We need a picking station for packing cells: a six-axis collaborative robot arm that takes small dry parts, 5 to 20 mm across, from a feeder and drops them, a handful at a time, into one of eight bins. People refill the feeder and carry bins right beside it, with no fence. Plan on 100 a year.

The arm must reach 700 mm from shoulder axis to tool face, carry 5 kg including the tool, return to a point within 0.2 mm, and deliver one handful every 10 s. Customers swap tools, so the flange is ISO 9409-1-50-4-M6, with power and signals there. Supply is 24 V DC from our control box, 500 W at most for arm and feeder together, at 0 to 50 °C. Contact limits are those of ISO/TS 15066, and the arm must hold its load when power goes. No cables outside the arm. Keep the arm under 14 kg so that one person can lift it, and the station under 45 kg. Our green should show all round near the arm's foot.

The cell exists. Its deck has four M8 screws and two 6 mm dowels on a 140 mm circle for the arm, and four 8 mm pins, 800 by 202 mm apart, for the bin area, which may take 1150 x 670 mm. The bins are the usual 280 x 190 x 160 mm containers, up to 5 kg in each. The feeder hangs on the back wall on four M10 screws, 145 mm apart and 175 mm high, in a space 420 wide, 320 deep and 300 mm high. Someone will lean on its front edge, say 200 N. We're a small machine builder: no moulds or dies at this volume, and two fitters put each station together by hand.

## Design

**What the arm has to hold**

The worst case is 5 kg at full stretch, level. The load alone puts 5 × 9.81 × 0.70 = 34 N m on the shoulder. With about 7.5 kg of arm beyond it, I estimate 62 N m. The elbow sees about 34 N m and the wrist 12.

A return within 0.2 mm at 700 mm is 0.29 mrad, or one arc minute. That rules out ordinary gear backlash.

**Main choices**

| Choice | Taken | Alternative | Why it loses |
|---|---|---|---|
| Joint layout | Two crossed joints in each of three housings, with plain links between; the wrist axes meet | Wrist joints set side by side | The offset is at least one joint's length, 84 mm; 49 N × 0.084 m = 4.1 N m then twists both links |
| Gear | Strain wave, 100:1 | Planetary, 5 arc minutes | 1.45 mrad × 700 = 1.0 mm lost at the tool |
| Link bodies | Sand castings | Milled from solid | The upper arm needs a block of about 355 × 130 × 112, or 14 kg, for a link of under 2 kg |
| Bins | Two rows of four, 760 × 560 | One row | 8 × 190 = 1520 mm; there is room for 1150 |
| Feeder | Short belt and chute | Hopper with a gate | 20 mm parts arch over openings below about 100 mm, too wide to meter a handful |

Links of 250 and 255 mm and a wrist of 195 mm add up to 700. The farthest bin's centre is 641 mm from the base axis. The mounting face stands 130 mm above the deck, which puts the shoulder axis 180 mm above the bins' rims.

**One joint in three sizes**

All six joints are cartridges of one layout: gear, crossed roller bearing, frameless motor, brake, two encoders and drive board, round a steel cable tube of 12 × 10 mm. The tube turns with the output and carries its angle to the board at the rear, so both encoders are read there.

| Axis | Worst hold, N m | Joint lasting / peak | Brake × 100 |
|---|---|---|---|
| J1 | none, vertical | 64 / 107 | 100 |
| J2 | 62 | 64 / 107 | 100 |
| J3 | 34 | 40 / 70 | 50 |
| J4, J5 | 12 | 14 / 36 | 20 |
| J6 | set by the tool's offset | 14 / 36 | 20 |

The large motor gives 0.9 N m; × 100 × 0.71 leaves 64. At 3000 rpm each joint turns at 180°/s. J1 swings about 4.3 kg m² at full reach, so 64 N m gives 15 rad/s².

Eight M4 on a 62 mm circle hold the upper arm to J2. At 4 kN each and friction of 0.15 they grip with 4.8 kN, against 107/0.031 = 3.5 kN. The tightest joint is the gear's cup on its hub: 107/0.012 = 8.9 kN on eight M5, which calls for grade 12.9 screws at 9 kN or more (8 × 9 × 0.15 = 10.8 kN). The parts list doesn't name the grade yet. J1's output bearing carries 62/0.078 = 0.8 kN on either side of its ring; its life still has to be confirmed with the supplier.

**Links that stay stiff yet open**

Each casting needs a large opening for boards or wires, and an open channel twists easily. So a 4.5 mm deck closes the upper arm's neck under its cover, and two 4 mm webs run along it. The forearm has a 4 mm deck. Windows let the wires through.

**Materials and processes at 100 a year**

| Pieces | Material | Process, and what it asks |
|---|---|---|
| Three housings, upper arm, forearm | A356 | Sand cast round one core; 4 mm walls, 3 mm extra at the seams for machining |
| Gear housings, output hubs, rotor shafts, nuts, encoder hubs | 7075-T6 | Turned; related seats in one chucking where possible |
| Motor housings, bearing rings, brake plates, base, mount, flange pieces, tool adapter, stem, rollers, idler axle, bearing housings | 6061-T6 | Turned, drilled |
| Cable tubes; clamp rings and shims | Stainless 304 | Sawn and ground; laser-cut |
| Six covers, forearm cap, scoop | PA12 | Nylon powder printing, no tool |
| Green band | ABS | Turned from coloured tube |
| Shelf, hood, motor wall, chute, bin board | DC01, 1.5 mm | Laser and brake; inside radius 1.5 |
| Side, wall and face plates, bearers, guides, belt ledge, locators | 6061-T6 | Laser; all but the face plate tapped |
| Board ribs | S235 | Sawn square tube |
| Spacers, chute bar | 6061-T6 | Sawn bar, tapped |
| Drive and tool boards | FR4 | Etched, placed, reflowed |

Bought: gears, motors, brakes, bearings, seals, encoder rings, belt, gear motor, coupling, sensor, sockets, bins and four small trays.

**Feeder and bins**

The tool is a scoop of 122 × 64 × 26 mm, since a gripper would take such parts one at a time. The belt that fills it is 64 mm wide and runs on 78 mm rollers. The drive roller tapers by 0.3 mm on the radius at both ends, which keeps the belt central. The guides clear the belt's flat run by 1.8 mm and the chute clears the belt by 1.3 mm, so a 5 mm part can't slip under. Behind the belt, parts would fall through the 23 mm to the face plate, so a ledge 32 mm deep and 10 mm thick lies there between the side plates, 2.3 mm from the belt and 2 mm from the face plate. The few parts that stay on it are pushed forward at the next refill. The chute's own sides, 23 mm high, run down to its lip, since the side plates stop 38 mm short of it. A sensor counts four holes in the idler, one for every 62 mm of belt.

Two 10 × 35 mm bearers carry the shelf from the wall. A 200 N lean on a front corner, with the feeder's own 10 kg, puts 74 N m on the nearer one's root: 74 000/1790 = 41 MPa at its end threads. The rear foot screw's thread weakens it more: 63 000/1280 = 49 MPa, where 6061-T6 yields at about 240.

The bin board stands on its 22 mm edges. The ribs under it end 0.5 mm above the deck, so full bins press them onto it.

**Wires through the joints**

Up to twelve loose wires, a bundle of 5.2 mm at most, pass the 10 mm bore and are tied on both sides of each joint. They carry separate supplies for motors, logic and brakes, plus RS-485. Cutting the motor and brake supplies closes every brake, whatever the controllers do. With the motor supply cut, feeding brakes and logic lets a chosen joint be moved by hand; the arm must be held first, or it drops. The tool socket gives 24 V, RS-485, two digital inputs, two digital outputs and two analogue inputs.

**Building and servicing it**

Cartridges are built and tested first, then two go into each housing. The arm is built outward from the base, and each harness that crosses a joint is threaded before its last plug is fitted. Covers come off with three or four M2.5 screws and bare the boards or wires behind them. A cartridge comes out only after the link on its output is off. Two of J4's eight screws need a ball-ended driver through the forearm cap's opening.

**Check against the brief**

| Target | Verdict |
|---|---|
| 700 mm reach | Met: 250 + 255 + 195 |
| 5 kg | Not shown yet: J2 62 of 64 N m, J4 and J5 12 of 14 by estimate, with nothing left once the load's centre is 40 mm beyond the tool face. The links must be weighed and these sums redone; heating to be tested |
| Return within 0.2 mm | To be tested; I expect 0.1 |
| 10 s cycle | Open: planned at about 8 s with swings of 82° in 0.9 s; the worst bin's 141° adds 1.3 s at that pace, and the contact limits will slow it. Speeds that suit both have to be worked out, then tested |
| ISO flange, power and signals | Met: four M6 on 50 mm, 31.5 H7 recess, 12-pin socket |
| 24 V, 500 W | To be tested: the drives must cap the motors' supply at 17 A; all supplies then take 20.8 A × 24 = 499 W |
| 0 to 50 °C | To be tested |
| ISO/TS 15066 | Missed at full speed: 180°/s at 641 mm is 2.0 m/s, and the standard's model for the chest (280 N, 25 N/mm) allows under 1. The controller must cap the speed; contact, sensed from motor current and from the gears' twist, is to be tested |
| Holds without power | Met: brakes hold 1.5 to 1.7 times the worst load centred at the tool face, and 1.4 times with it 40 mm beyond |
| No outside cables | Met: all that cross a joint pass its 10 mm bore |
| Arm under 14 kg, station under 45 | 12.5 and 40 kg by estimate; to be weighed |
| Green near the foot | Met: a full ring, 10 mm high |
| Deck and wall fixings | Met: M8 and dowel holes on 140 mm, pin holes 800 × 202, wall holes 145 × 175 |
| Bin area, 5 kg a bin | Met: 1022 × 605 mm; ribs rest on the deck |
| Feeder space | Met: 378 × 299 × 264 mm |
| 200 N lean | Met by estimate in the bearer, 49 of 240 MPa; the shelf's sheet is to be tested |
| 5 to 20 mm parts | Not met yet: gaps beside belt and chute are 4.5 mm at most with the belt central, and those at the ledge behind the belt 2.3 mm, but 0.5 mm of drift lets a 5 mm part in beside the drive roller, so the guides must follow the belt's curve there. Parts can also fall off the chute's open front. Before release the chute must stay shut while no scoop is there to fill. A shutter, and what opens it, have to be worked out; whether parts jam there is to be tested |
| No moulds or dies, hand assembly | Met: the castings need only patterns and core boxes |

**Where it is weak**

- J2 has 3% in hand. A 5 kg load centred 50 mm beyond the tool face adds 2.5 N m and overloads J2, J4 and J5 for lasting work. The buyer must be asked how far out the loads will sit; beyond 40 mm these joints need larger cartridges.
- J1 and J2 can't both give full torque at full speed: 2 × 0.9 × 314 = 565 W.
- I estimate that 49 N sideways moves the tool by about 1.2 mm through the upper arm's casting alone.
- Travel is limited only in software. A fault there could tear the wires, so stops or a safety-rated limit must be added before release.
- Friction in a 100:1 gear hides light contact from the current sensing. People work within the arm's reach, so each drive board also senses contact from its gear's twist, as the joint's two encoders show it. That adds no part. 50 N at full reach puts 35 N m on J2; at about 16 000 N m/rad, my estimate for its gear, that is a twist of 2.2 mrad. One of the encoder ring's 32 pole pairs, read to 12 bits, gives steps of 0.05 mrad. How light a contact it reveals is to be tested before the station is released.
- The model doesn't have the chute's shutter yet.

design.py (build123d, millimetres) builds the pieces and their assembly, and ends with product, the parts list, where each made piece names the folder of its shop programs. Its other words: bodies: what moves as one, the first standing still; joins: how the copies of a body hold; joints: a tree, each at 0 in the pose drawn; couples: gears, screws, belts and cables; order: each copy with the way it comes from, and how far; show: about six seconds of the product at work; stands: false if it is held, hung or bolted down; mounted: what a wall, door or bench holds; yearly: how many are made in a year; spec: the ratings, loads, sizes and flows of such a product; drives: what moves each axis; tools: tool points with their payload; harnesses: wires and cables with their ends, holds and runs, cut to length; tolerances: datums, sizes and fits that matter, by piece. Part 1 of 4:

FILE: design.py
"""Six-axis collaborative arm (700 mm, 5 kg) with scoop, belt dispenser and eight bins."""
import math
from collections import defaultdict, namedtuple
from dataclasses import dataclass
from functools import cache

from build123d import *


# ---------------------------------------------------------------- axes and pose
BOARD_TOP = 232
BASE_AT = (337, 691, BOARD_TOP + 108)                      # middle of the mounting face
BASE_HEIGHT, SHOULDER_RISE, UPPER_ARM, FOREARM, WRIST = 40, 192, 250, 255, 195
J2_SEAM, J3_SEAM, J5_SEAM = 18, 17, 13                     # beside the arm's middle plane
J4_SEAM, J6_SEAM = 155, 147                                # from J3 and from J5
SEAM_GAP = 0.6
POSE = {"J1": 179.3, "J2": 115.5, "J3": 43.5, "J4": 9, "J5": -28, "J6": -4}     # J2 to J6 from the upright arm

# ---------------------------------------------------------------- link skins
# A row is a section that stands on the chord from (ax, ay) to (bx, by) of the link's middle plane:
# ax, ay, bx, by, half height, place of the ridge along the chord, fullness on side a, on side b (2: an ellipse).
# X runs along the link from its pitch axis, Y along that axis. Both ends run 3 past the seams, for machining.
SHOULDER_ROWS = (
    (195, -60, 195, 60, 60, .5, 2, 2), (158, -60, 172, 60, 60, .5, 2, 2), (123, -60, 153, 60, 60, .5, 2, 2),
    (97, -60, 141, 60, 60, .5, 2.2, 2), (89, -34, 123, 67, 57, .38, 2.2, 2.1), (83, 0, 103, 74, 56, .5, 2.2, 2.4),
    (70, 0, 77, 74, 56, .56, 2.4, 2.6), (56, 0, 39, 74, 56, .56, 2.7, 2.6), (56, -5, -6, 74, 56, .6, 2.9, 2.6),
    (56, -9, -56, 74, 56, .52, 2.4, 2.5), (56, -13, -56, 28, 56, .5, 2, 2), (56, -16, -56, -3, 56, .5, 2, 2),
    (56, -21, -56, -21, 56, .5, 2, 2))
UPPER_ARM_ROWS = (
    (56, 15, -56, 15, 56, .5, 2, 2), (56, 17, -56, 27, 56, .5, 2, 2), (56, 19, -56, 46, 56, .5, 2, 2),
    (56, 21, -56, 85, 56, .52, 2.2, 2.3), (56, 24, -9, 85, 56, .6, 2.6, 2.5), (56, 29, 50, 85, 56, .54, 2.2, 2.6),
    (72, 29, 103, 85, 55, .5, 2.2, 2.6), (88, 29, 133, 85, 55, .5, 2.2, 2.4), (109, -20, 152, 30, 52, .5, 2.2, 2.2),
    (128, -68, 171, -27, 50, .5, 2.4, 2.2), (155, -68, 186, -27, 48, .5, 2.6, 2.2), (203, -68, 201, -27, 49, .44, 2.6, 2.2),
    (264, -68, 201, -23, 49, .36, 2.7, 2.6), (299, -68, 201, -20, 49, .48, 2.4, 2.2), (299, -38, 201, -18, 49, .5, 2, 2),
    (299, -25, 201, -16, 49, .5, 2, 2), (299, -14, 201, -14, 49, .5, 2, 2))
ELBOW_ROWS = (
    (158, -43, 158, 43, 43, .5, 2, 2), (129, -43, 148, 43, 43, .5, 2, 2), (100, -43, 139, 43, 43, .5, 2, 2),
    (77, -43, 129, 43, 43, .5, 2.2, 2), (70, -19, 105, 57, 45, .38, 2.2, 2.1), (63, 4, 79, 70, 49, .5, 2.2, 2.6),
    (56, 4, 53, 70, 49, .56, 2.4, 2.8), (49, 4, 22, 70, 49, .57, 2.7, 2.8), (49, -1, -16, 70, 49, .6, 2.9, 2.8),
    (49, -5, -49, 70, 49, .52, 2.4, 2.6), (49, -10, -49, 35, 49, .5, 2, 2), (49, -15, -49, 1, 49, .5, 2, 2),
    (49, -20, -49, -20, 49, .5, 2, 2))
FOREARM_ROWS = (
    (103, -43, 103, 43, 43, .5, 2, 2), (97, -43, 97, 43, 43, .5, 2, 2), (87, -46, 90, 49, 46, .5, 2, 2),
    (72, -46, 81, 60, 47, .48, 2.1, 2), (66, -21, 70, 60, 45, .42, 2.2, 2.1), (59, 22, 58, 60, 42, .4, 2.2, 2.3),
    (52, 22, 42, 60, 42, .45, 2.2, 2.5), (45, 22, 18, 60, 44, .54, 2.3, 2.6), (45, 18, -17, 60, 45, .62, 2.6, 2.6),
    (45, 16, -45, 60, 45, .52, 2.2, 2.3), (45, 14, -45, 34, 45, .5, 2, 2), (45, 12, -45, 20, 45, .5, 2, 2),
    (45, 10, -45, 10, 45, .5, 2, 2))
WRIST_ROWS = (
    (150, -43, 150, 43, 43, .5, 2, 2), (121, -43, 140, 43, 43, .5, 2, 2), (93, -43, 131, 43, 43, .5, 2, 2),
    (70, -43, 121, 43, 43, .5, 2.2, 2), (64, -19, 101, 52, 43, .38, 2.2, 2.1), (58, 0, 79, 60, 44, .52, 2.2, 2.4),
    (51, 0, 53, 60, 44, .58, 2.4, 2.6), (45, 0, 25, 60, 45, .58, 2.7, 2.6), (45, -3, -10, 60, 45, .6, 2.9, 2.6),
    (45, -6, -45, 60, 45, .52, 2.4, 2.5), (45, -9, -45, 27, 45, .5, 2, 2), (45, -12, -45, 1, 45, .5, 2, 2),
    (45, -16, -45, -16, 45, .5, 2, 2))
CAST_WALL, COVER_WALL = 4, 2.4
BULKHEAD, BACK_FACING, ROLL_NOSE = 6.6, 1.6, 8             # a roll joint's hub stands ROLL_NOSE past its seam
LUG_R, LUG_DEPTH, COVER_GRIP = 4.5, 10, 3
DECK_Y, DECK_FROM, DECK_BORE_R = (56, 60.5), 15, 50        # closes the upper arm's neck under its cover
DECK_WINDOW_END = 84                                       # lets the trunk under the deck
CHEEK_X, CHEEK_BORE_R = (197, 250), 42                             # tie the neck's back wall to the elbow's bulkhead
WEB_X, WEB_GAP = (72, 183), 26                                     # two webs keep the neck's bends from flattening, and guide the trunk
FOREARM_DECK_Y, FOREARM_WINDOW_X, FOREARM_WINDOW = (38, 42), (47, 80), 28      # closes the forearm's neck under its cover, and lets the trunk through
FOREARM_CHEEK_GAP = 66                                     # between the thick side walls under that deck
DRAFT = 1.5
FAR = 200                                                  # reaches past any link

# A cover is the skin beyond the plane y, from x0 to x1, with its screws at (x, z).
Lid = namedtuple("Lid", "y x0 x1 screws")
SHOULDER_LID = Lid(48, -70, 122, ((-48.5, 0), (66, 47), (66, -47)))
UPPER_LID = Lid(62, -70, 160, ((-30, 34), (-30, -34), (81, 47), (81, -47)))
UPPER_REAR_LID = Lid(-57, 205, 315, ((285, 0), (215, 27), (215, -27)))
ELBOW_LID = Lid(51, -65, 135, ((-42, 0), (48, 41), (48, -41)))
FOREARM_LID = Lid(44, -60, 74, ((-34, 0), (30, 32), (30, -32)))
WRIST_LID = Lid(35, -60, 97, ((-38, 0), (56, 37), (56, -37)))
CAP_EDGE, CAP_SCREWS = 12, ((-33, 0), (-8, 32), (-8, -32))                              # forearm cap: y of its edge, screws at (y, z)


# ---------------------------------------------------------------- joint cartridges
@dataclass(frozen=True)
class Gear:
    """One size of cartridge. Z runs from the output face to the rear; sizes that end in _r are radii."""
    size: int
    flange_r: float
    body_r: float
    mount_z: float
    mount_r: float
    mount_m: int
    bolt_ring: float        # thickness of the link's tapped ring
    race_r: float           # bore of the crossed roller bearing
    pilot_r: float
    out_r: float
    out_m: int
    cup_r: float
    cup_length: float
    boss_r: float           # the cup's thick middle
    cup_bolt_r: float
    cup_bolts: int
    cup_m: int
    spline_r: float         # toothed ring, and stator
    spline_width: float
    spline_bolt_r: float
    spline_bolts: int
    stack: float
    end_turn: float
    rotor_r: float
    brake_r: float
    brake_length: float
    board_r: float
    lead_r: float           # the motor's leads are soldered in the board here
    lead_pitch: float
    lead_hole: float
    plug_r: float           # first row of the trunk plugs' pins
    poles: tuple            # contacts for each pole of the bridges' rail, in plugs J1 and J2
    tie_r: float            # tie mount on the link behind the hub
    motor_screw: int        # length of the screws that draw the motor onto the gear

    gear_end = property(lambda g: HUB_FLOOR + g.cup_length)
    spline_z = property(lambda g: g.gear_end - g.spline_width)
    split_z = property(lambda g: g.gear_end + TAPPED_RING)
    front_bearing_z = property(lambda g: g.gear_end + RETAINER_Z + RETAINER)
    wall_end = property(lambda g: g.gear_end + WALL)
    stack_z = property(lambda g: g.wall_end + 1 + g.end_turn)
    stator_end = property(lambda g: g.stack_z + g.stack + g.end_turn)
    keeper_z = property(lambda g: g.stack_z + g.stack + 0.3)
    plate_z = property(lambda g: g.stator_end + 1)
    brake_z = property(lambda g: g.plate_z + PLATE)
    brake_end = property(lambda g: g.brake_z + g.brake_length)
    disc_end = property(lambda g: g.brake_end + NUT_FACE)
    board_z = property(lambda g: g.brake_end + BOARD_RISE)
    ring_z = property(lambda g: g.board_z + BOARD_THICK + READ_HEIGHT)
    tube_end = property(lambda g: g.ring_z + CODE_THICK + COLLAR)
    plate_bolt_r = property(lambda g: (g.spline_r + g.body_r) / 2)
    brake_bolt_r = property(lambda g: g.brake_r - 3)
    pillar_r = property(lambda g: g.board_r - 3.6)
    notch_r = property(lambda g: g.spline_r - 7)


SIZE_14 = Gear(size=14, flange_r=39, body_r=31.5, mount_z=24, mount_r=36, mount_m=3, bolt_ring=8, race_r=25, pilot_r=16, out_r=22, out_m=3,
               cup_r=18, cup_length=23.5, boss_r=13.5, cup_bolt_r=10, cup_bolts=6, cup_m=4, spline_r=25, spline_width=6, spline_bolt_r=22, spline_bolts=8,
               stack=8, end_turn=3, rotor_r=15, brake_r=20, brake_length=10, board_r=31,
               lead_r=27.5, lead_pitch=4.8, lead_hole=1.6, plug_r=20.6, poles=(2, 2), tie_r=33, motor_screw=30)
SIZE_17 = Gear(size=17, flange_r=45, body_r=37, mount_z=28, mount_r=41.5, mount_m=3, bolt_ring=8, race_r=30, pilot_r=19, out_r=26.5, out_m=4,
               cup_r=22, cup_length=26.5, boss_r=14.5, cup_bolt_r=10.5, cup_bolts=6, cup_m=5, spline_r=30, spline_width=6.5, spline_bolt_r=27, spline_bolts=12,
               stack=12, end_turn=3.5, rotor_r=19, brake_r=23, brake_length=15, board_r=36.5,
               lead_r=32, lead_pitch=7.8, lead_hole=2.5, plug_r=25.4, poles=(4, 2), tie_r=39, motor_screw=35)
SIZE_20 = Gear(size=20, flange_r=52, body_r=42, mount_z=28, mount_r=47.5, mount_m=4, bolt_ring=9, race_r=35, pilot_r=22, out_r=31, out_m=4,
               cup_r=26, cup_length=29, boss_r=16, cup_bolt_r=12, cup_bolts=8, cup_m=5, spline_r=35, spline_width=7, spline_bolt_r=31, spline_bolts=12,
               stack=13, end_turn=4, rotor_r=23, brake_r=23, brake_length=15, board_r=36.5,
               lead_r=32, lead_pitch=7.8, lead_hole=2.5, plug_r=25.4, poles=(4, 4), tie_r=44, motor_screw=40)
HUB_FLOOR, HUB_END, PILOT_HEIGHT, CUP_BOSS = 5.5, 19.5, 3, 3
NOSE_Z, HEAD_Z, RACE_Z, RACE, RING_END = 1.5, 5.5, 8.5, 8, 18      # RACE: section of the crossed roller bearing
SEAL_TRACK, SEAL_SECTION = 2.5, 4
NUT_Z, NUT_PITCH = RACE_Z + RACE, 0.75
SHIM, CLAMP_RING = 0.2, 2                                          # under the crossed roller bearing and the motor's ring; on the cup's boss
WALL, TAPPED_RING, NOSE_GAP = 8, 6, 0.5                            # between gear and motor; the gear housing's share of it; room behind the cup
PLATE, PLATE_SPIGOT, KEEPER = 7, 2, 1.1                            # KEEPER: the brake plate's ring behind the stator
MOTOR_RELIEF = 0.3                                                 # the motor passes the link's bore freely, swollen by its stator too
BALL_BORE_R, BALL_R, BALL_WIDTH, SPRING_GAP = 8.5, 13, 5, 0.8      # bearing 6803, sealed on both sides
RETAINER_Z, RETAINER, RETAINER_R = 1.3, 0.6, 13.5                  # spiral ring in front of the front bearing
CIRCLIP_R, CIRCLIP, GROOVE_PLAY, SHAFT_NOSE = 7.6, 1, 0.1, 2.4     # DIN 471 16 x 1 in front of the wave generator
SHAFT_BORE_R, CAM_SEAT_R, ROTOR_SEAT_R, FLAT_DEPTH = 6.4, 8, 9.75, 0.5
FLAT_PLAY = 0.15                                                   # across the shaft's flats; its round seats centre cam and brake disc
SHAFT_THREAD_R, SHAFT_PITCH, SHAFT_THREAD = 7.5, 0.5, 2.5          # M15 x 0.5
NUT_FACE, NUT_PILOT, NUT_R, NUT_FLANGE_R = -7.1, 2.6, 10.5, 16     # the motor encoder's hub is the shaft's nut; its face from the brake's rear
HOOK_NOTCH_R, HOOK_NOTCH = 17.3, 4                                 # for a hook spanner
TUBE_R, TUBE_WALL, TUBE_STOP, TUBE_PRESS = 6, 1, 1, 0.02
TUBE_BEARING_R, TUBE_BEARING_WIDTH = 9, 4                          # bearing 6701; its seals keep the grease from the encoders
# Both encoder rings are nonius discs for the iC-MU: 32 pole pairs of 2.56 at r 13.04, 31 at r 9.44. The chip, 0.9 high, stands 0.4 off between the tracks.
CODE_BORE_R, CODE_R, CODE_THICK, READ_R, READ_HEIGHT = 7.5, 15, 1.5, 11.25, 1.3
COLLAR_R, COLLAR, COLLAR_SCREWS = 10, 4.2, (0, 90)                 # the output encoder's hub
BOARD_THICK, BOARD_HOLE_R, BOARD_SCREW_D, BOARD_RISE = 1.6, 6.5, 2.7, 5
PILLARS_AT, MOTOR_LEADS_AT, TRUNK_PLUG_AT = (60, 135, 225, 300), 180, 26      # degrees round the board
PLUG_PITCH, PEG_D, PEG_OUT, PEG_IN = 3, 3, 4.32, 2.15              # Micro-Fit header; its pegs from the first row, and from that row's ends
NOTCH_WIDTH, NOTCH_CORNER = 14, 3.5                                # for the motor leads
FIT, PILOT_FIT, BEARING_PRESS, GLUE_GAP = 0.02, 0.005, 0.006, 0.05 # on the radius: slip fit, the pilots that centre the gear, m6 seat, bond line
STATOR_SHRINK = 0.0013                                             # of the diameter; it outlasts 100 C
BREAK, NIP, RUBBER_NIP = 0.4, 0.03, 0.15                           # lead-in chamfer; squeeze on the crossed roller bearing, and on seals
BALL_SEAT_R, JOURNAL_R = BALL_R + PILOT_FIT, BALL_BORE_R + BEARING_PRESS
TUBE_BEARING_Z, MOTOR_RING_Z = NUT_FACE + NUT_PILOT + SHAFT_THREAD, BOARD_RISE - READ_HEIGHT - CODE_THICK      # from the brake's rear
PAD_BORE_R, PAD_ARC = 17, 120                                      # thermal pad under the large board's bridge
DOWEL_D, DOWEL_LENGTH, DOWEL_IN = 3, 10, 5.5
PILLAR_STUD, PILLAR_THREAD, FEED_CABLE = 4.5, 5.3, 4.5
TIE_MOUNT, TIE_EAR, TIE_SCREW, TIE_POST, TIE_HEADING = 4, 1.5, 8.5, 9, 10      # saddle's height, ear's, the screw beside the saddle; pillar and way on a drive board
RATIO = 100

# ---------------------------------------------------------------- base, mount, flange and tool
FOOT_R, FOOT_RIM, FOOT_BOLT_R, FOOT_SEAT = 73, 5, 66, 6
FOOT_POCKET = 12
BAND_R, BAND_SEAT_R, BAND_Z, BASE_ROOM_R = 61, 57, 29, 52
BAND_PLAY, BAND_SCREW_Z, BAND_SCREWS = 0.15, 34, (45, 135, 225, 315)
PANEL_AT, PANEL_R, SOCKET_Z = 45, 61.5, 14                         # flat for the sockets
POWER_SOCKET_Y, SIGNAL_SOCKET_Y, SOCKET_THREAD = -10, 12, 13
MOUNT_R, MOUNT_THICK, MOUNT_BOLT_R = 80, 10, 70
MOUNT_SPIGOT, KEY_D, KEY_LENGTH, KEY_R = 3, 6, 18, 66              # two spigots centre base and pedestal, and one dowel clocks both
KEY_SLOT, KEY_SLOT_END = 4.5, KEY_R + 0.5
PEDESTAL_R, PEDESTAL_BORE_R, PEDESTAL_HEIGHT = 79, 62, 120         # lower end
WAIST_R, WAIST = 76, 12                                            # under the mount plate
FLANGE_R, FLANGE_END, FLANGE_FLOOR = 43, 34, 5                     # from the J6 output face
TOOL_FLANGE_R, TOOL_FLANGE_THICK = 39, 10
FACE_R, FACE_HEIGHT, RECESS_R, RECESS_DEPTH, TOOL_BOLT_R = 31.5, 6, 15.75, 6, 25     # ISO 9409-1-50-4-M6
FACE_POCKET_X, FACE_POCKET_Y, FACE_POCKET_CORNER, FACE_POCKET_DEPTH = (-26.5, -20), (-8.5, 8.5), 2, 0.5
TOOL_SOCKET_Z, TOOL_SOCKET_SEAT, LOBE_R = 14.5, 42, 44.75
TOOL_BOARD_R, TOOL_PILLAR_R, TOOL_PILLAR, TOOL_PILLARS_AT = 31, 27.7, 6, (180, 300, 60)
FLANGE_ROOM_R, RIM_BOLT_R, RIM_SINK = 32, 35, 3.3                  # the tool flange is screwed on from the front, under the adapter
TOOL_TRUNK_AT, TOOL_PLUG_AT = (6, 18), (13.5, -12)
TOOL_LINES = ("TOOL_24V", "TOOL_24V", "GND", "GND", "TOOL_A", "TOOL_B", "DO0", "DO1", "DI0", "DI1", "AI0", "AI1")
ADAPTER_R, ADAPTER_THICK, ADAPTER_SKIRT = 41, 6, 5.5
STEM_R, STEM_END, TENON_R, TENON_LENGTH, STEM_SINK = 10, 68, 6, 16, 2      # from the flange face
STEM_DOWEL_R, STEM_DOWEL_DEPTH = 7, 7
SCOOP_LENGTH, SCOOP_WIDTH, SCOOP_DEPTH, SCOOP_WALL, SCOOP_BACK = 122, 64, 26, 2.5, 6
SCOOP_STRAIGHT, SCOOP_LIP, SCOOP_LEAN, SCOOP_ANGLE = 72, 20, 5, 47
SCOOP_BOSS = (-13, 0, -7)                                          # the stem's shoulder, from the middle of the rear rim

# ---------------------------------------------------------------- board and bins
BOARD_X, BOARD_Y, BOARD_EDGE, SHEET = (-12, 1010), (-19, 586), 22, 1.5
RIB, RIB_CORNER, RIB_LENGTH, RIB_PINS, RIB_PIN_D = 20, 2.5, 1000, 800, 8.5      # square tubes that carry the full bins and take the deck's locating pins
BIN_WIDTH, BIN_LENGTH, BIN_HEIGHT, BIN_WALL = 190, 280, 160, 2.2
BIN_RIM, BIN_SET_IN, BIN_TAPER, BIN_PANEL, BIN_PANEL_DEPTH = 13, 11, 2, 100, 9
BIN_SIDE_RIBS, BIN_GRIP_HOLE = (80, 107), 28
TRAY_WIDTH, TRAY_LENGTH, TRAY_HEIGHT, TRAY_TOP, TRAY_FRONT = 96, 130, 68, 90, 32
TRAYS_AT = ((118, 252), (96, 526), (305, 248), (278, 524))        # middle of each tray's back
LOCATOR_LEG, LOCATOR_WIDTH, LOCATOR_THICK, LOCATOR_OUT = 42, 17, 5, 6
LOCATOR_HOLES = ((8, 26), (26, 8))

# ---------------------------------------------------------------- dispenser: origin at the front left corner of the shelf's rim
SHELF_AT = (-329, 775, BOARD_TOP - 142)
SHELF_WIDTH, SHELF_DEPTH, SHELF_EDGE, EARTH_SCREW = 372, 250, 39, (160, -15)
SHELF_FLOOR = SHEET - SHELF_EDGE
BEARERS_X, BEARER_FROM, BEARER_HEIGHT, BEARER_THICK = (83, 330), 15, 35, 10       # they carry the shelf from the wall plate
BEARER_FEET, BEARER_ROOTS = (35, 125, 215), (-9, -30)
WALL_PLATE_X, WALL_PLATE_Z, WALL_PLATE_THICK = (-4, 372), (-90, 141), 10
FACE_PLATE_X, FACE_PLATE_Z, FACE_PLATE_THICK = (0, 150), (2, 139), 3
FACE_SCREWS = ((12, 129), (12, 106), (130, 129), (130, 106))
SHELF_SCREWS = (14, 130, 242, 358)
SIDE_X, SIDE_THICK, SIDE_GAP, SIDE_Y, SIDE_HEIGHT = 41, 6, 73, (5, 240), 117
SIDE_STEP_Y, SIDE_STEP = 113, 6                                    # the right plate stands higher at the front
SIDE_FEET = (40, 200)
GUIDE_THICK, GUIDE_Z, GUIDE_SCREWS = 4, (91, 119), ((30, 103), (226, 103))
ROLLER_R, ROLLER_WIDTH, ROLLER_Z, DRIVE_Y, IDLER_Y = 39, 66, 49, 79, 184
CROWN, CROWN_LENGTH = 0.3, 17                                      # the drive roller tapers at both ends and keeps the belt in the middle, ISO 22
BELT_WIDTH, BELT_THICK, BELT_LENGTH = 64, 1.2, 450                 # stretched to 455 on the rollers
AXLE_R, ROLLER_BEARING_R, ROLLER_BEARING_WIDTH = 8.5, 17.5, 10     # bearing 6003
ROLLER_SEAT_R, HOUSING_SEAT_R, END_PLAY = ROLLER_BEARING_R - 0.01, ROLLER_BEARING_R + FIT / 2, 0.3      # rings that turn are pressed, those that stand slide
AXLE_SHOULDER_R, TENSION_SLOT = 10.5, 6
HOUSING_R, HOUSING_THICK, HOUSING_BOLT_R, HOUSING_SPIGOT_R, HOUSING_SPIGOT = 40, 10, 30, 21, 5
SPACER_R, SPACERS = 5, ((231, 68), (231, 24))
LEDGE_Y, LEDGE_Z, LEDGE_THICK, LEDGE_SCREWS = (213, 245), 80, 10, ((221, 85), (233, 85))      # closes the lane between belt and face plate
CHUTE_LIP, CHUTE_SLOPE, CHUTE_LENGTH = (-24, 1), 41, 82
CHUTE_CHEEK, CHUTE_SCREW, CHUTE_FLOOR_SCREW = 23, (66, 17), (56, 53)
HOOD_X, HOOD_Y, HOOD_HEIGHT, HOOD_SCREWS = (138, SHELF_WIDTH - SHEET), (2, 215), 174, (20, 73)
HOOD_END_SKIRT, HOOD_END_SCREWS = 22, ((30, -12), (185, -12))      # the hood's far end is screwed to the shelf's rim, at (y, z)
MOTOR_WALL_X, MOTOR_WALL_HEIGHT, MOTOR_WALL_FLANGE, HOOD_SLOT, HOOD_VENT, HOOD_SKIRT = 176, 95, 34, 30, 12, 8
COUPLING_X, COUPLING_R, COUPLING_LENGTH, COUPLING_HUB, STUB_R = 139, 12.5, 28, 11, 5
MOTOR_R, MOTOR_LENGTH, MOTOR_BOLT_R, MOTOR_SHAFT_R, MOTOR_SHAFT = 21, 95, 17.5, 4, 20
MOTOR_PILOT_R, MOTOR_PILOT = 12.5, 2
SENSOR_AT, SENSOR_SIZE, SENSOR_EYE = (146, 42), (12, 40, 30), 12
FEED_SOCKETS_AT = ((352, DRIVE_Y), (14, 212))

# ---------------------------------------------------------------- holes
PITCH = {2.5: 0.45, 3: 0.5, 4: 0.7, 5: 0.8, 6: 1.0, 8: 1.25, 12: 1.0, 16: 1.5}
CLEARANCE = {2.5: 2.9, 3: 3.4, 4: 4.5, 5: 5.5, 6: 6.6, 8: 9}
CLINCH_HOLE = 4.2                                                  # for an M3 self-clinching nut
UP, DOWN = (0, 0, 1), (0, 0, -1)
# kind: drill, ream, tap or flat (a counterbore); a blind hole ends in the drill's point; sink: a countersink's diameter
Holes = namedtuple("Holes", "kind d depth way points blind sink", defaults=(False, 0))


def polar(r, angle, z=0.0):
    return (r * math.cos(math.radians(angle)), r * math.sin(math.radians(angle)), z)


def bolt_circle(r, count, z, first=0.0):
    return [polar(r, first + 360 * k / count, z) for k in range(count)]


def at_angles(r, angles, z):
    return [polar(r, angle, z) for angle in angles]


def drill_size(h):
    return round({"tap": h.d - PITCH.get(h.d, 0), "ream": h.d - 0.2}.get(h.kind, h.d), 2)


def drill_depth(h):
    return h.depth + h.blind * {"tap": 3 * PITCH.get(h.d, 0), "ream": 1}.get(h.kind, 0)


def outline(points, plane=Plane.XZ, radius=0):
    """A closed sketch through points; a third number chamfers that corner. On Plane.XZ it is a half section, (r, z)."""
    corners = []
    for k, p in enumerate(points):
        here = Vector(p[0], p[1])
        beside = [Vector(*points[(k + step) % len(points)][:2]) for step in (-1, 1)]
        corners += [here + (q - here).normalized() * p[2] for q in beside] if len(p) > 2 else [here]
    with BuildSketch(plane) as sketch:
        with BuildLine():
            Polyline(*corners, close=True)
        make_face()
        if radius:
            fillet(sketch.vertices(), radius)
    return sketch.sketch


def band(r0, r1, z0, z1):
    """Half section of a plain ring."""
    return outline([(r0, z0), (r1, z0), (r1, z1), (r0, z1)])


def panel(x, y, plane=Plane.XY, radius=0):
    """A rectangle over the spans x and y."""
    return outline([(x[0], y[0]), (x[1], y[0]), (x[1], y[1]), (x[0], y[1])], plane, radius)


@cache
def hole_shape(h):
    r, core, deep = h.d / 2, drill_size(h) / 2, drill_depth(h)
    mouth = [(0, -0.01), (h.sink / 2, -0.01), (h.sink / 2, 0), (r, h.sink / 2 - r)] if h.sink else [(0, 0), (r, 0)]
    end = [(core, h.depth), (core, deep)] * (core < r) + [(0, deep + core * math.tan(math.radians(20)))] if h.blind else [(0, h.depth)]
    with BuildPart() as hole:
        revolve(outline([*mouth, (r, h.depth), *end]), Axis.Z)
    return hole.part


def cut_holes(patterns):
    """Cuts patterns of holes in the part that is being built."""
    for h in patterns:
        with Locations(*[Plane(p, z_dir=h.way).location for p in h.points]):
            add(hole_shape(h._replace(way=None, points=None)), mode=Mode.SUBTRACT)


# ================================================================ links and covers
def blended(rows, per_span=6):
    """Close rows on the quadratic B-spline that the given rows steer."""
    mix = lambda a, b, t: [u + (v - u) * t for u, v in zip(a, b)]
    knots = [rows[0], *(mix(a, b, 0.5) for a, b in zip(rows[1:-2], rows[2:-1])), rows[-1]]
    return [mix(mix(a, c, k / per_span), mix(c, b, k / per_span), k / per_span)
            for a, c, b in zip(knots, rows[1:-1], knots[1:]) for k in range(per_span)] + [rows[-1]]


def section_points(row, count=40):
    ax, ay, bx, by, high, ridge, full_a, full_b = row
    points = []
    for k in range(count):
        c, s, _ = polar(1, 360 * (k + 0.5) / count)
        n, share = (full_a, ridge) if c < 0 else (full_b, 1 - ridge)
        swell = (abs(c) ** n + abs(s) ** n) ** (-1 / n)
        u = ridge + share * swell * c
        points.append(Vector(ax + u * (bx - ax), ay + u * (by - ay), high * swell * s))
    return points


@cache
def skin_net(rows):
    """The points of a skin, section by section, and the way inward at each, eased so that a wall doesn't fold at tight corners."""
    net = [section_points(row) for row in blended(rows)]
    count, last = len(net[0]), len(net) - 1
    inward = [[(sum(points, Vector()) / count - p).normalized() for p in points] if i in (0, last) else
              [(points[(k + 1) % count] - points[k - 1]).cross(net[i + 1][k] - net[i - 1][k]).normalized() for k in range(count)] for i, points in enumerate(net)]
    hand = math.copysign(1, inward[0][0].dot(inward[1][0]))
    inward[1:last] = [[n * hand for n in normals] for normals in inward[1:last]]
    for _ in range(8):
        inward[1:last] = [[(inward[i - 1][k] + inward[i + 1][k] + (inward[i][k - 1] + inward[i][(k + 1) % count]) / 2).normalized() for k in range(count)] for i in range(1, last)]
    return net, inward


@cache
def skin(rows, wall=0.0):
    """A link's outer body, lofted from one round seam to the other; with wall, the room inside it."""
    sections = [[p + n * wall for p, n in zip(points, normals)] for points, normals in zip(*skin_net(rows))]
    side = Face.make_surface_from_array_of_points([points + points[:1] for points in sections], tol=0.03, min_deg=3, max_deg=3)
    return Solid(Shell([side, *(Face(Wire([edge])) for edge in side.edges() if edge.is_closed)]))


# A mouth is where a link meets a cartridge. plane: the cartridge's own frame in the link; seam: the seam's z in it;
# holds: the link holds the cartridge's housing, else it is screwed to its hub.
Mouth = namedtuple("Mouth", "gear plane seam holds")
Link = namedtuple("Link", "rows mouths lids")


def housing_link(rows, lid, pitch_gear, side, roll_gear, length):
    pitch = Plane((0, -side - pitch_gear.mount_z, 0), (1, 0, 0), (0, 1, 0))
    roll = Plane((length + ROLL_NOSE, 0, 0), (0, 1, 0), (-1, 0, 0))
    return Link(rows, (Mouth(pitch_gear, pitch, pitch_gear.mount_z, True), Mouth(roll_gear, roll, ROLL_NOSE, True)), (lid,))


def hub_mouth(gear, seam_at, x_dir, z_dir, depth):
    return Mouth(gear, Plane(Vector(seam_at) - Vector(z_dir) * depth, x_dir, z_dir), depth - SEAM_GAP, False)


LINKS = {
    "shoulder": housing_link(SHOULDER_ROWS, SHOULDER_LID, SIZE_20, J2_SEAM, SIZE_20, SHOULDER_RISE),
    "elbow": housing_link(ELBOW_ROWS, ELBOW_LID, SIZE_17, J3_SEAM, SIZE_14, J4_SEAM),
    "wrist": housing_link(WRIST_ROWS, WRIST_LID, SIZE_14, J5_SEAM, SIZE_14, J6_SEAM),
    "upper arm": Link(UPPER_ARM_ROWS, (hub_mouth(SIZE_20, (0, J2_SEAM, 0), (1, 0, 0), (0, -1, 0), SIZE_20.mount_z),
                                       hub_mouth(SIZE_17, (UPPER_ARM, -J3_SEAM, 0), (-1, 0, 0), (0, 1, 0), SIZE_17.mount_z)), (UPPER_LID, UPPER_REAR_LID)),
    "forearm": Link(FOREARM_ROWS, (hub_mouth(SIZE_14, (0, J5_SEAM, 0), (1, 0, 0), (0, -1, 0), SIZE_14.mount_z),
                                   hub_mouth(SIZE_14, (FOREARM - J4_SEAM, 0, 0), (0, 1, 0), (1, 0, 0), ROLL_NOSE)), (FOREARM_LID,)),
}
CAP_X = FOREARM - J4_SEAM - ROLL_NOSE - BULKHEAD - 1.5


def moved_holes(h, plane):
    return h._replace(way=tuple(plane.from_local_coords(h.way) - plane.origin), points=[tuple(plane.from_local_coords(p)) for p in h.points])


def hub_face_holes(g, depth):
    """What a piece that is screwed to a hub needs, in the cartridge's frame: screw holes and the dowel's."""
    return [Holes("drill", CLEARANCE[g.out_m], depth, DOWN, bolt_circle(g.out_r, 8, 0, 22.5)), Holes("drill", DOWEL_D + 0.2, depth, DOWN, [polar(g.out_r, 0)])]


def mouth_holes(m):
    g = m.gear
    if m.holds:
        return [Holes("tap", g.mount_m, g.bolt_ring + 0.1, UP, bolt_circle(g.mount_r, 8, g.mount_z, 22.5)),
                Holes("drill", DOWEL_D + 0.1, DOWEL_LENGTH / 2, UP, [polar(g.mount_r, 0, g.mount_z)], blind=True)]
    return hub_face_holes(g, BULKHEAD)


def tie_holes(m):
    """The thread for the tie mount behind a pitch joint's hub."""
    return [moved_holes(Holes("tap", 2.5, BULKHEAD, UP, [(m.gear.tie_r, -TIE_SCREW, -BULKHEAD)]), m.plane)] * (not m.holds and m.seam > ROLL_NOSE)


def back_facing_r(g):
    return g.out_r + g.out_m + 0.5


def mouth_bore(m):
    """Half section of what is machined out of a mouth."""
    g, past = m.gear, m.gear.flange_r + 12
    skirt = g.flange_r + 0.5
    if m.holds:
        steps = [(skirt, m.seam), (skirt, g.mount_z)] * (m.seam < g.mount_z)
        end = g.mount_z + g.bolt_ring + 0.5
        return outline([(0, m.seam - 5), (past, m.seam - 5), (past, m.seam), *steps, (g.body_r, g.mount_z, BREAK), (g.body_r, end), (0, end)])
    seat = BACK_FACING - BULKHEAD
    return outline([(0, m.seam + 5), (past, m.seam + 5), (past, m.seam), (skirt, m.seam), (skirt, 0), (g.pilot_r, 0, BREAK), (g.pilot_r, seat),
                    (back_facing_r(g), seat), (back_facing_r(g), seat - 3), (0, seat - 3)])


def beyond(lid, gap=0.0):
    """The room that a cover takes."""
    side = math.copysign(1, lid.y)
    return Solid.make_box(lid.x1 - lid.x0 - gap, FAR, FAR, Plane((lid.x0 + gap * (side < 0), min(lid.y, lid.y + side * FAR), -FAR / 2)))


def lid_holes(lid):
    return Holes("tap", 2.5, 6, (0, -math.copysign(1, lid.y), 0), [(x, lid.y, z) for x, z in lid.screws], blind=True)


def lid_lugs(lid, start, length):
    """A lug at each of a cover's screws, run out into the nearest wall."""
    side = math.copysign(1, lid.y)
    axis_x = UPPER_ARM if side < 0 else 0
    with BuildPart() as lugs:
        for x, z in lid.screws:
            out = Vector(x - axis_x if (x - axis_x) * side < 0 else 0, 0, z).normalized()
            with BuildSketch(Plane(Vector(x, lid.y + side * start, z) + out * 6, out, (0, side, 0))):
                SlotCenterToCenter(12, 2 * LUG_R)
            extrude(amount=length)
    return lugs.part


def cap_room(gap=0.0):
    """The room that the forearm's cap takes; its faces are left as cast, with draft."""
    with BuildPart() as room:
        extrude(panel((50, CAP_X), (-60, CAP_EDGE - gap)), amount=56, both=True, taper=DRAFT)
    return room.part


def cap_holes():
    return Holes("tap", 2.5, BULKHEAD + 3, (-1, 0, 0), [(FOREARM - J4_SEAM - ROLL_NOSE, y, z) for y, z in CAP_SCREWS])


def cap_posts():
    with BuildPart() as posts:
        with BuildSketch(Plane.YZ.offset(55)):
            with Locations(*CAP_SCREWS):
                Circle(LUG_R)
        extrude(amount=35)
    return posts.part


def upper_arm_deck():
    """The wall that makes a closed box of the neck, and the barrel that ties it to the bulkhead."""
    g = SIZE_20
    with BuildPart() as deck:
        with BuildSketch(Plane.XZ.offset(-DECK_Y[1])):
            Rectangle(2 * FAR, FAR)
        extrude(amount=DECK_Y[1] - DECK_Y[0])
        with BuildSketch(Plane.XZ.offset(-DECK_Y[0])):
            Circle(g.flange_r + 4)
        extrude(amount=DECK_Y[0] - J2_SEAM - g.mount_z)
        with BuildSketch(Plane.XZ):
            Circle(DECK_BORE_R)
            with Locations((DECK_WINDOW_END / 2, 0)):
                SlotOverall(DECK_WINDOW_END, WEB_GAP - 2)
        extrude(amount=-FAR, mode=Mode.SUBTRACT)
        split(bisect_by=Plane.YZ.offset(DECK_FROM))
    return deck.part


def upper_arm_cheeks():
    """A cross wall at the elbow's end of the neck, with a window for the trunk, and two webs along the neck."""
    with BuildPart() as cheeks:
        with BuildSketch(Plane.XZ.offset(J3_SEAM + SIZE_17.mount_z)):
            add(panel(CHEEK_X, (-FAR / 2, FAR / 2)))
            with Locations((UPPER_ARM, 0)):
                Circle(CHEEK_BORE_R, mode=Mode.SUBTRACT)
                Rectangle(FAR, WEB_GAP, mode=Mode.SUBTRACT)
        extrude(amount=FAR / 2)
        for side in (1, -1):
            extrude(panel(WEB_X, (-FAR / 2, DECK_Y[1] - 1), Plane.XY.offset(side * WEB_GAP / 2)), amount=CAST_WALL, dir=(0, 0, side))
    return cheeks.part


def forearm_deck():
    """The wall that makes a closed box of the neck, from one bulkhead to the other, and the two cheeks under it."""
    start, end = FOREARM_WINDOW_X
    with BuildPart() as deck:
        with BuildSketch(Plane.XZ.offset(-FOREARM_DECK_Y[1])):
            Rectangle(FAR, FAR)
            with Locations(((start + end) / 2, 0)):
                SlotOverall(end - start, FOREARM_WINDOW, mode=Mode.SUBTRACT)
        extrude(amount=FOREARM_DECK_Y[1] - FOREARM_DECK_Y[0])
        for side in (1, -1):
            extrude(panel((0, FAR / 2), (0, FOREARM_DECK_Y[1]), Plane.XY.offset(side * FOREARM_CHEEK_GAP / 2)), amount=FAR / 4, dir=(0, 0, side))
    return deck.part


@cache
def link_room(name, wall=CAST_WALL):
    """The hollow of a casting: the inner loft, less bolt rings, bulkheads and lugs."""
    link = LINKS[name]
    with BuildPart() as room:
        add(skin(link.rows, wall))
        for m in link.mouths:
            g = m.gear
            z0, z1 = (m.seam - 5, g.mount_z + g.bolt_ring) if m.holds else (-BULKHEAD, m.seam + 5)
            radius = g.flange_r + (3 if m.seam > ROLL_NOSE else 25)
            with BuildSketch(m.plane.offset(z0)):                # open only toward the neck
                with Locations((-10, 0)):
                    SlotCenterToCenter(20, 2 * radius)
            extrude(amount=z1 - z0, mode=Mode.SUBTRACT)
        for lid in link.lids:
            add(lid_lugs(lid, -LUG_DEPTH - 0.5, LUG_DEPTH + 6), mode=Mode.SUBTRACT)
        if name == "forearm":
            add(cap_posts(), mode=Mode.SUBTRACT)
            add(forearm_deck(), mode=Mode.SUBTRACT)
        if name == "upper arm":
            add(upper_arm_deck(), mode=Mode.SUBTRACT)
            add(upper_arm_cheeks(), mode=Mode.SUBTRACT)
    return room.part.solids().sort_by(SortBy.VOLUME)[-1]


def link_casting(name):
    link = LINKS[name]
    with BuildPart() as casting:
        add(skin(link.rows))
        add(link_room(name), mode=Mode.SUBTRACT)
        for lid in link.lids:
            add(beyond(lid), mode=Mode.SUBTRACT)
            cut_holes([lid_holes(lid)])
        for m in link.mouths:
            revolve(m.plane * mouth_bore(m), Axis(m.plane.origin, m.plane.z_dir), mode=Mode.SUBTRACT)
            cut_holes([moved_holes(h, m.plane) for h in mouth_holes(m)] + tie_holes(m))
        if name == "forearm":
            add(cap_room(), mode=Mode.SUBTRACT)
            cut_holes([cap_holes()])
    return casting.part


def link_cover(rows, lid):
    side = math.copysign(1, lid.y)
    with BuildPart() as room:
        add(skin(rows, COVER_WALL))
        add(lid_lugs(lid, -2, 40), mode=Mode.SUBTRACT)
    with BuildPart() as cover:
        add(skin(rows))
        add(beyond(lid, SEAM_GAP), mode=Mode.INTERSECT)
        add(room.part, mode=Mode.SUBTRACT)
        cut_holes([Holes("drill", 3.1, COVER_GRIP + 2, (0, side, 0), [(x, lid.y - side, z) for x, z in lid.screws]),
                   Holes("flat", 5.4, 40, (0, side, 0), [(x, lid.y + side * COVER_GRIP, z) for x, z in lid.screws])])
    return cover.part


def make_shoulder_housing():
    return link_casting("shoulder")


def make_upper_arm():
    return link_casting("upper arm")


def make_elbow_housing():
    return link_casting("elbow")


def make_forearm():
    return link_casting("forearm")


def make_wrist_housing():
    return link_casting("wrist")


def make_shoulder_cover():
    return link_cover(SHOULDER_ROWS, SHOULDER_LID)


def make_upper_arm_cover():
    return link_cover(UPPER_ARM_ROWS, UPPER_LID)


def make_upper_arm_rear_cover():
    return link_cover(UPPER_ARM_ROWS, UPPER_REAR_LID)


def make_elbow_cover():
    return link_cover(ELBOW_ROWS, ELBOW_LID)


def make_forearm_cover():
    return link_cover(FOREARM_ROWS, FOREARM_LID)


def make_wrist_cover():
    return link_cover(WRIST_ROWS, WRIST_LID)


CAP_HEAD_X = CAP_X - 4


def make_forearm_cap():
    with BuildPart() as room:
        add(skin(FOREARM_ROWS, COVER_WALL))
        add(cap_posts(), mode=Mode.SUBTRACT)
    with BuildPart() as cap:
        add(skin(FOREARM_ROWS))
        add(cap_room(SEAM_GAP), mode=Mode.INTERSECT)
        add(room.part, mode=Mode.SUBTRACT)
        cut_holes([Holes("drill", 3.1, 8, (-1, 0, 0), [(CAP_X + 1, y, z) for y, z in CAP_SCREWS]),
                   Holes("flat", 5.4, 30, (-1, 0, 0), [(CAP_HEAD_X, y, z) for y, z in CAP_SCREWS])])
    return cap.part


# ================================================================ joint cartridges
# A turned piece is its half section, its hole patterns and its grooves (r0, r1, z0, z1).
Turned = namedtuple("Turned", "profile holes grooves", defaults=((), ()))


def turned(piece):
    with BuildPart() as part:
        revolve(outline(piece.profile), Axis.Z)
        for groove in piece.grooves:
            revolve(band(*groove), Axis.Z, mode=Mode.SUBTRACT)
        cut_holes(piece.holes)
    return part.part


def plain_ring(r0, r1, z0, z1):
    with BuildPart() as ring:
        revolve(band(r0, r1, z0, z1), Axis.Z)
    return ring.part


def output_hub(g):
    bore, stop, track, seat, cup = TUBE_R - TUBE_WALL, TUBE_STOP - PILOT_HEIGHT, g.race_r + SEAL_TRACK, g.race_r - PILOT_FIT, g.cup_r + 0.7
    return Turned(
        [(bore, -PILOT_HEIGHT, 0.3), (g.pilot_r - FIT, -PILOT_HEIGHT, BREAK), (g.pilot_r - FIT, 0), (track, 0, BREAK), (track, RACE_Z), (seat, RACE_Z), (seat, HUB_END, BREAK),
         (cup, HUB_END, BREAK), (cup, HUB_FLOOR + 1.5), (g.boss_r, HUB_FLOOR + 1.5), (g.boss_r, HUB_FLOOR), (TUBE_R, HUB_FLOOR, BREAK), (TUBE_R, stop), (bore, stop)],
        [Holes("tap", g.cup_m, HUB_FLOOR + PILOT_HEIGHT, UP, bolt_circle(g.cup_bolt_r, g.cup_bolts, -PILOT_HEIGHT)),
         Holes("tap", g.out_m, 2.5 * g.out_m + 0.5, UP, bolt_circle(g.out_r, 8, 0, 22.5), blind=True),
         Holes("ream", DOWEL_D, 6, UP, [polar(g.out_r, 0)], blind=True)])


def bearing_nut(g):
    rim = g.race_r + RACE / 2
    return Turned([(g.race_r, NUT_Z), (rim, NUT_Z, 0.8), (rim, HUB_END), (g.race_r, HUB_END)],
                  [Holes("drill", 1.6, HUB_END - NUT_Z, DOWN, bolt_circle(rim - 2, 4, HUB_END))])       # for a pin spanner


def bearing_ring(g):
    seal, seat = g.race_r + SEAL_TRACK + SEAL_SECTION, g.race_r + RACE
    return Turned(
        [(seal, NOSE_Z, BREAK), (seat, NOSE_Z), (seat, HEAD_Z), (g.flange_r, HEAD_Z), (g.flange_r, RING_END, BREAK), (seat, RING_END, 0.3), (seat, RACE_Z - SHIM), (seal, RACE_Z - SHIM)],
        [Holes("drill", CLEARANCE[g.mount_m], RING_END - HEAD_Z, DOWN, bolt_circle(g.mount_r, 8, RING_END, 22.5)),
         Holes("drill", CLEARANCE[3], RING_END - HEAD_Z, DOWN, bolt_circle(g.mount_r, 2, RING_END, 90))])


def motor_screws(g, z):
    return bolt_circle(g.plate_bolt_r, 3, z, 90)


def gear_housing(g):
    spigot, front, body = g.race_r + RACE - PILOT_FIT, RACE_Z + RACE - NIP, g.body_r - FIT
    mouth, nose = g.race_r + RACE / 2 + 0.5, g.cup_r + 1
    return Turned(
        [(mouth, front), (spigot, front, 0.3), (spigot, RING_END), (g.flange_r, RING_END, BREAK), (g.flange_r, g.mount_z, BREAK), (body, g.mount_z), (body, g.split_z, BREAK),
         (nose, g.split_z, BREAK), (nose, g.gear_end), (g.spline_r, g.gear_end), (g.spline_r, HUB_END + 1.5, BREAK), (mouth, HUB_END + 1.5)],
        [Holes("drill", CLEARANCE[g.mount_m], g.mount_z - RING_END, UP, bolt_circle(g.mount_r, 8, RING_END, 22.5)),
         Holes("tap", 3, g.mount_z - RING_END, UP, bolt_circle(g.mount_r, 2, RING_END, 90)),
         Holes("ream", DOWEL_D, g.mount_z - RING_END + 0.5, UP, [polar(g.mount_r, 0, RING_END)]),
         Holes("tap", 3, TAPPED_RING, UP, bolt_circle(g.spline_bolt_r, g.spline_bolts, g.gear_end)),
         Holes("tap", 3, g.motor_screw + 1 - (g.brake_z - g.split_z), DOWN, motor_screws(g, g.split_z), blind=True)])


def cartridge_housing(g):
    """The motor's housing. Its nose carries the front bearing and centres it in the gear housing."""
    nose, face, end, body = g.cup_r + 1 - PILOT_FIT, g.gear_end + NOSE_GAP, g.plate_z + PLATE_SPIGOT, g.body_r - MOTOR_RELIEF
    lip, seat, groove = BALL_R - 1.5, g.front_bearing_z + BALL_WIDTH + GROOVE_PLAY, g.gear_end + RETAINER_Z
    return Turned(
        [(BALL_SEAT_R, face, 0.3), (nose, face, BREAK), (nose, g.split_z), (body, g.split_z, BREAK), (body, end, BREAK), (g.spline_r, end, BREAK), (g.spline_r, g.stack_z),
         (g.spline_r - 0.8, g.stack_z), (g.spline_r - 0.8, g.wall_end), (lip, g.wall_end), (lip, seat), (BALL_SEAT_R, seat)],
        [Holes("drill", CLEARANCE[3], end - g.split_z, DOWN, motor_screws(g, end)), Holes("tap", 2.5, 6, DOWN, bolt_circle(g.plate_bolt_r, 3, end, 30), blind=True)],
        [(lip, RETAINER_R, groove, groove + RETAINER + GROOVE_PLAY)])


def brake_plate(g):
    step, floor, rim, bore = g.plate_z + PLATE_SPIGOT, g.plate_z + BALL_WIDTH + SPRING_GAP, g.body_r - MOTOR_RELIEF, BALL_R - 2.5
    return Turned(
        [(BALL_SEAT_R, g.plate_z, BREAK), (g.spline_r - KEEPER, g.plate_z), (g.spline_r - KEEPER, g.keeper_z), (g.spline_r - PILOT_FIT, g.keeper_z, 0.3),
         (g.spline_r - PILOT_FIT, step), (rim, step), (rim, g.brake_z, BREAK), (bore, g.brake_z), (bore, floor), (BALL_SEAT_R, floor)],
        [Holes("drill", CLEARANCE[2.5], PLATE - PLATE_SPIGOT, DOWN, bolt_circle(g.plate_bolt_r, 3, g.brake_z, 30)),
         Holes("drill", CLEARANCE[3], PLATE - PLATE_SPIGOT, DOWN, motor_screws(g, g.brake_z)),
         Holes("tap", 2.5, PLATE, DOWN, bolt_circle(g.brake_bolt_r, 3, g.brake_z, 30) + at_angles(g.pillar_r, PILLARS_AT, g.brake_z))])


def shaft_end(g):
    return g.brake_end + TUBE_BEARING_Z - 0.3


def rotor_shaft(g):
    cam, disc, front, shoulder = CAM_SEAT_R + BEARING_PRESS, BALL_BORE_R - FIT / 2, g.spline_z - SHAFT_NOSE, g.front_bearing_z + BALL_WIDTH
    collar, seat_end, step, end = g.stack_z + g.stack, g.plate_z + BALL_WIDTH - 0.3, g.disc_end + 1.2, shaft_end(g)
    return Turned(
        [(SHAFT_BORE_R, front), (cam, front, 0.3), (cam, g.gear_end), (JOURNAL_R, g.gear_end, 0.2), (JOURNAL_R, shoulder),
         (ROTOR_SEAT_R, shoulder, 0.3), (ROTOR_SEAT_R, collar), (ROTOR_SEAT_R + 1.25, collar), (ROTOR_SEAT_R + 1.25, collar + 2), (ROTOR_SEAT_R, collar + 2),
         (ROTOR_SEAT_R, g.plate_z), (JOURNAL_R, g.plate_z), (JOURNAL_R, seat_end), (disc, seat_end + 0.2), (disc, step, 0.3),
         (SHAFT_THREAD_R, step), (SHAFT_THREAD_R, end, 0.3), (SHAFT_BORE_R, end)],
        grooves=[(CIRCLIP_R, BALL_R, g.spline_z - CIRCLIP - GROOVE_PLAY, g.spline_z)])


def shaft_flats(g):
    """The flats that drive the wave generator and the brake disc: width across them, the shaft's end, and their length from it."""
    cam, disc = (2 * (seat_r - FLAT_DEPTH) - FLAT_PLAY for seat_r in (CAM_SEAT_R, BALL_BORE_R))
    return [(cam, g.spline_z - SHAFT_NOSE, SHAFT_NOSE + g.spline_width), (disc, shaft_end(g), g.plate_z + BALL_WIDTH - 0.2 - shaft_end(g))]

def motor_encoder_hub(thread_r=SHAFT_THREAD_R):
    """Screws onto the shaft and clamps the brake's hub; it carries the motor's ring, and the bearing that steadies the cable tube."""
    seat, thread, floor, rim, under = TUBE_BEARING_R - BEARING_PRESS, NUT_FACE + NUT_PILOT, MOTOR_RING_Z - SHIM, MOTOR_RING_Z + 0.9, 0.6
    return Turned(
        [(BALL_BORE_R, NUT_FACE, 0.3), (NUT_R, NUT_FACE, 0.3), (NUT_R, under), (NUT_FLANGE_R, under), (NUT_FLANGE_R, rim), (CODE_R + FIT, rim, 0.2), (CODE_R + FIT, floor),
         (seat, floor, 0.3), (seat, TUBE_BEARING_Z), (thread_r, TUBE_BEARING_Z), (thread_r, thread), (BALL_BORE_R, thread)],
        [Holes("flat", HOOK_NOTCH, rim - under, DOWN, bolt_circle(HOOK_NOTCH_R, 2, rim))])


def encoder_shim():
    """Chosen for each joint from foils of 0.05 to 0.5, gauged from the pillars, so that the ring is 0.4 off its chip at the middle of the rotor's end play."""
    bore, rim = TUBE_BEARING_R + 0.5, CODE_R - 0.2
    return Turned([(bore, 0), (rim, 0), (rim, SHIM), (bore, SHIM)])


def output_encoder_hub():
    """Carries the output's ring, face down; its screws are set with a feeler gauge of 0.4 on the chip."""
    top = CODE_THICK + COLLAR
    return Turned([(TUBE_R, 0.3, 0.3), (CODE_BORE_R - FIT, 0.3, 0.3), (CODE_BORE_R - FIT, CODE_THICK), (COLLAR_R, CODE_THICK), (COLLAR_R, top, 0.3), (TUBE_R, top)],
                  [Holes("tap", 2.5, COLLAR_R - TUBE_R + 0.2, polar(-1, a), [polar(COLLAR_R, a, top - COLLAR / 2)]) for a in COLLAR_SCREWS])


def clamp_ring(g):
    """Takes the screws' heads, and stays inside the cup's boss, clear of its diaphragm."""
    return Turned([(TUBE_R + 0.5, 0), (g.boss_r - 0.2, 0), (g.boss_r - 0.2, CLAMP_RING), (TUBE_R + 0.5, CLAMP_RING)],
                  [Holes("drill", CLEARANCE[g.cup_m], CLAMP_RING, UP, bolt_circle(g.cup_bolt_r, g.cup_bolts, 0))])


def bearing_shim(g):
    """Chosen for each joint from foils of 0.1 to 0.35, so that the outer ring is squeezed by 0.02 to 0.04."""
    bore, rim = g.race_r + RACE / 2 + 1, g.race_r + RACE - 0.2
    return Turned([(bore, 0), (rim, 0), (rim, SHIM), (bore, SHIM)])


def cable_tube(g):
    bore, seat, body, front = TUBE_R - TUBE_WALL, TUBE_R + TUBE_PRESS, TUBE_R - FIT / 2, TUBE_STOP - PILOT_HEIGHT
    return Turned([(bore, front), (seat, front), (seat, HUB_FLOOR), (body, HUB_FLOOR), (body, g.tube_end), (bore, g.tube_end)])


def make_output_hub(g):
    return turned(output_hub(g))


def make_bearing_nut(g):
    return turned(bearing_nut(g))


def make_bearing_ring(g):
    return turned(bearing_ring(g))


def make_bearing_shim(g):
    return turned(bearing_shim(g))


def make_clamp_ring(g):
    return turned(clamp_ring(g))


def make_gear_housing(g):
    return turned(gear_housing(g))


def make_cartridge_housing(g):
    return turned(cartridge_housing(g))


def make_brake_plate(g):
    piece = brake_plate(g)
    with BuildPart() as plate:
        revolve(outline(piece.profile), Axis.Z)
        cut_holes(piece.holes)
        extrude(panel((-g.body_r - 10, -g.notch_r), (-NOTCH_WIDTH / 2, NOTCH_WIDTH / 2), Plane.XY.offset(g.keeper_z), NOTCH_CORNER), amount=g.brake_z - g.keeper_z, dir=UP, mode=Mode.SUBTRACT)
    return plate.part


def make_rotor_shaft(g):
    with BuildPart() as shaft:
        add(turned(rotor_shaft(g)))
        for across, z, length in shaft_flats(g):
            with BuildSketch(Plane.XY.offset(z)):
                Circle(BALL_R)
                Rectangle(across, 3 * BALL_R, mode=Mode.SUBTRACT)
            extrude(amount=length, mode=Mode.SUBTRACT)
    return shaft.part


def make_motor_encoder_hub():
    return turned(motor_encoder_hub())


def make_encoder_shim():
    return turned(encoder_shim())


def make_output_encoder_hub():
    return turned(output_encoder_hub())


def make_cable_tube(g):
    return turned(cable_tube(g))


def round_board(radius, screws, holes=()):
    with BuildPart() as board:
        with BuildSketch():
            Circle(radius)
            Circle(BOARD_HOLE_R, mode=Mode.SUBTRACT)
            with Locations(*screws):
                Circle(BOARD_SCREW_D / 2, mode=Mode.SUBTRACT)
        extrude(amount=BOARD_THICK)
        cut_holes(holes)
    return board.part


def make_drive_board(g):
    pegs = [Vector(g.plug_r + PEG_OUT, side * (PLUG_PITCH * (poles + 1) / 2 - PEG_IN)).rotate(Axis.Z, way * TRUNK_PLUG_AT) for way, poles in zip((-1, 1), g.poles) for side in (-1, 1)]
    return round_board(g.board_r, at_angles(g.pillar_r, PILLARS_AT, 0), [
        Holes("drill", PEG_D, BOARD_THICK, UP, pegs), Holes("drill", g.lead_hole, BOARD_THICK, UP, [(-g.lead_r, k * g.lead_pitch, 0) for k in (-1, 0, 1)])])


def make_tool_board():
    return round_board(TOOL_BOARD_R, at_angles(TOOL_PILLAR_R, TOOL_PILLARS_AT, 0))


# ---------------------------------------------------------------- bought parts of a cartridge
def make_circular_spline(g):
    with BuildPart() as ring:
        revolve(outline([(g.cup_r + 0.1, g.spline_z), (g.spline_r - PILOT_FIT, g.spline_z), (g.spline_r - PILOT_FIT, g.gear_end, BREAK), (g.cup_r + 0.1, g.gear_end)]), Axis.Z)
        cut_holes([Holes("drill", CLEARANCE[3], g.spline_width, UP, bolt_circle(g.spline_bolt_r, g.spline_bolts, g.spline_z))])
    return ring.part


def make_flexspline(g):
    top, wall, boss = HUB_FLOOR + CUP_BOSS, 0.5, g.boss_r - PILOT_FIT
    with BuildPart() as cup:
        revolve(outline([(TUBE_R + 0.5, HUB_FLOOR), (boss, HUB_FLOOR, BREAK), (boss, top - wall), (g.cup_r, top - wall), (g.cup_r, g.gear_end),
                         (g.cup_r - wall, g.gear_end), (g.cup_r - wall, top), (TUBE_R + 0.5, top)]), Axis.Z)
        cut_holes([Holes("drill", CLEARANCE[g.cup_m], 3, UP, bolt_circle(g.cup_bolt_r, g.cup_bolts, HUB_FLOOR))])
    return cup.part


def keyed_hub(section, bore):
    """A hub whose bore takes the rotor shaft's flats."""
    with BuildPart() as hub:
        revolve(outline(section), Axis.Z)
        with BuildSketch():
            Circle(bore)
            Rectangle(2 * (bore - FLAT_DEPTH), 3 * BALL_R, mode=Mode.INTERSECT)
        extrude(amount=FAR, mode=Mode.SUBTRACT)
    return hub.part


def make_wave_generator(g):
    rim = g.cup_r - 0.55
    return keyed_hub([(0, g.spline_z), (rim, g.spline_z, BREAK), (rim, g.gear_end), (0, g.gear_end)], CAM_SEAT_R)


def make_retaining_ring():
    with BuildPart() as ring:
        revolve(band(RETAINER_R - 1.5, RETAINER_R, 0, RETAINER), Axis.Z, 335)
    return ring.part


def make_circlip():
    with BuildPart() as clip:
        with BuildSketch():
            with Locations((0, 0.4)):
                Circle(CIRCLIP_R + 1.8)
            with Locations((-2.2, -CIRCLIP_R - 1.6), (2.2, -CIRCLIP_R - 1.6)):
                Circle(1.8)
                Circle(0.85, mode=Mode.SUBTRACT)
            Circle(CIRCLIP_R, mode=Mode.SUBTRACT)
            Rectangle(1.2, 2 * CIRCLIP_R, align=(Align.CENTER, Align.MAX), mode=Mode.SUBTRACT)
        extrude(amount=CIRCLIP)
    return clip.part


def make_output_bearing_inner(g):
    return bearing_race(g.race_r, g.race_r + RACE / 2 - 0.05, RACE, inner=True)


def make_output_bearing_outer(g):
    return bearing_race(g.race_r + RACE / 2 + 0.05, g.race_r + RACE, RACE, inner=False)
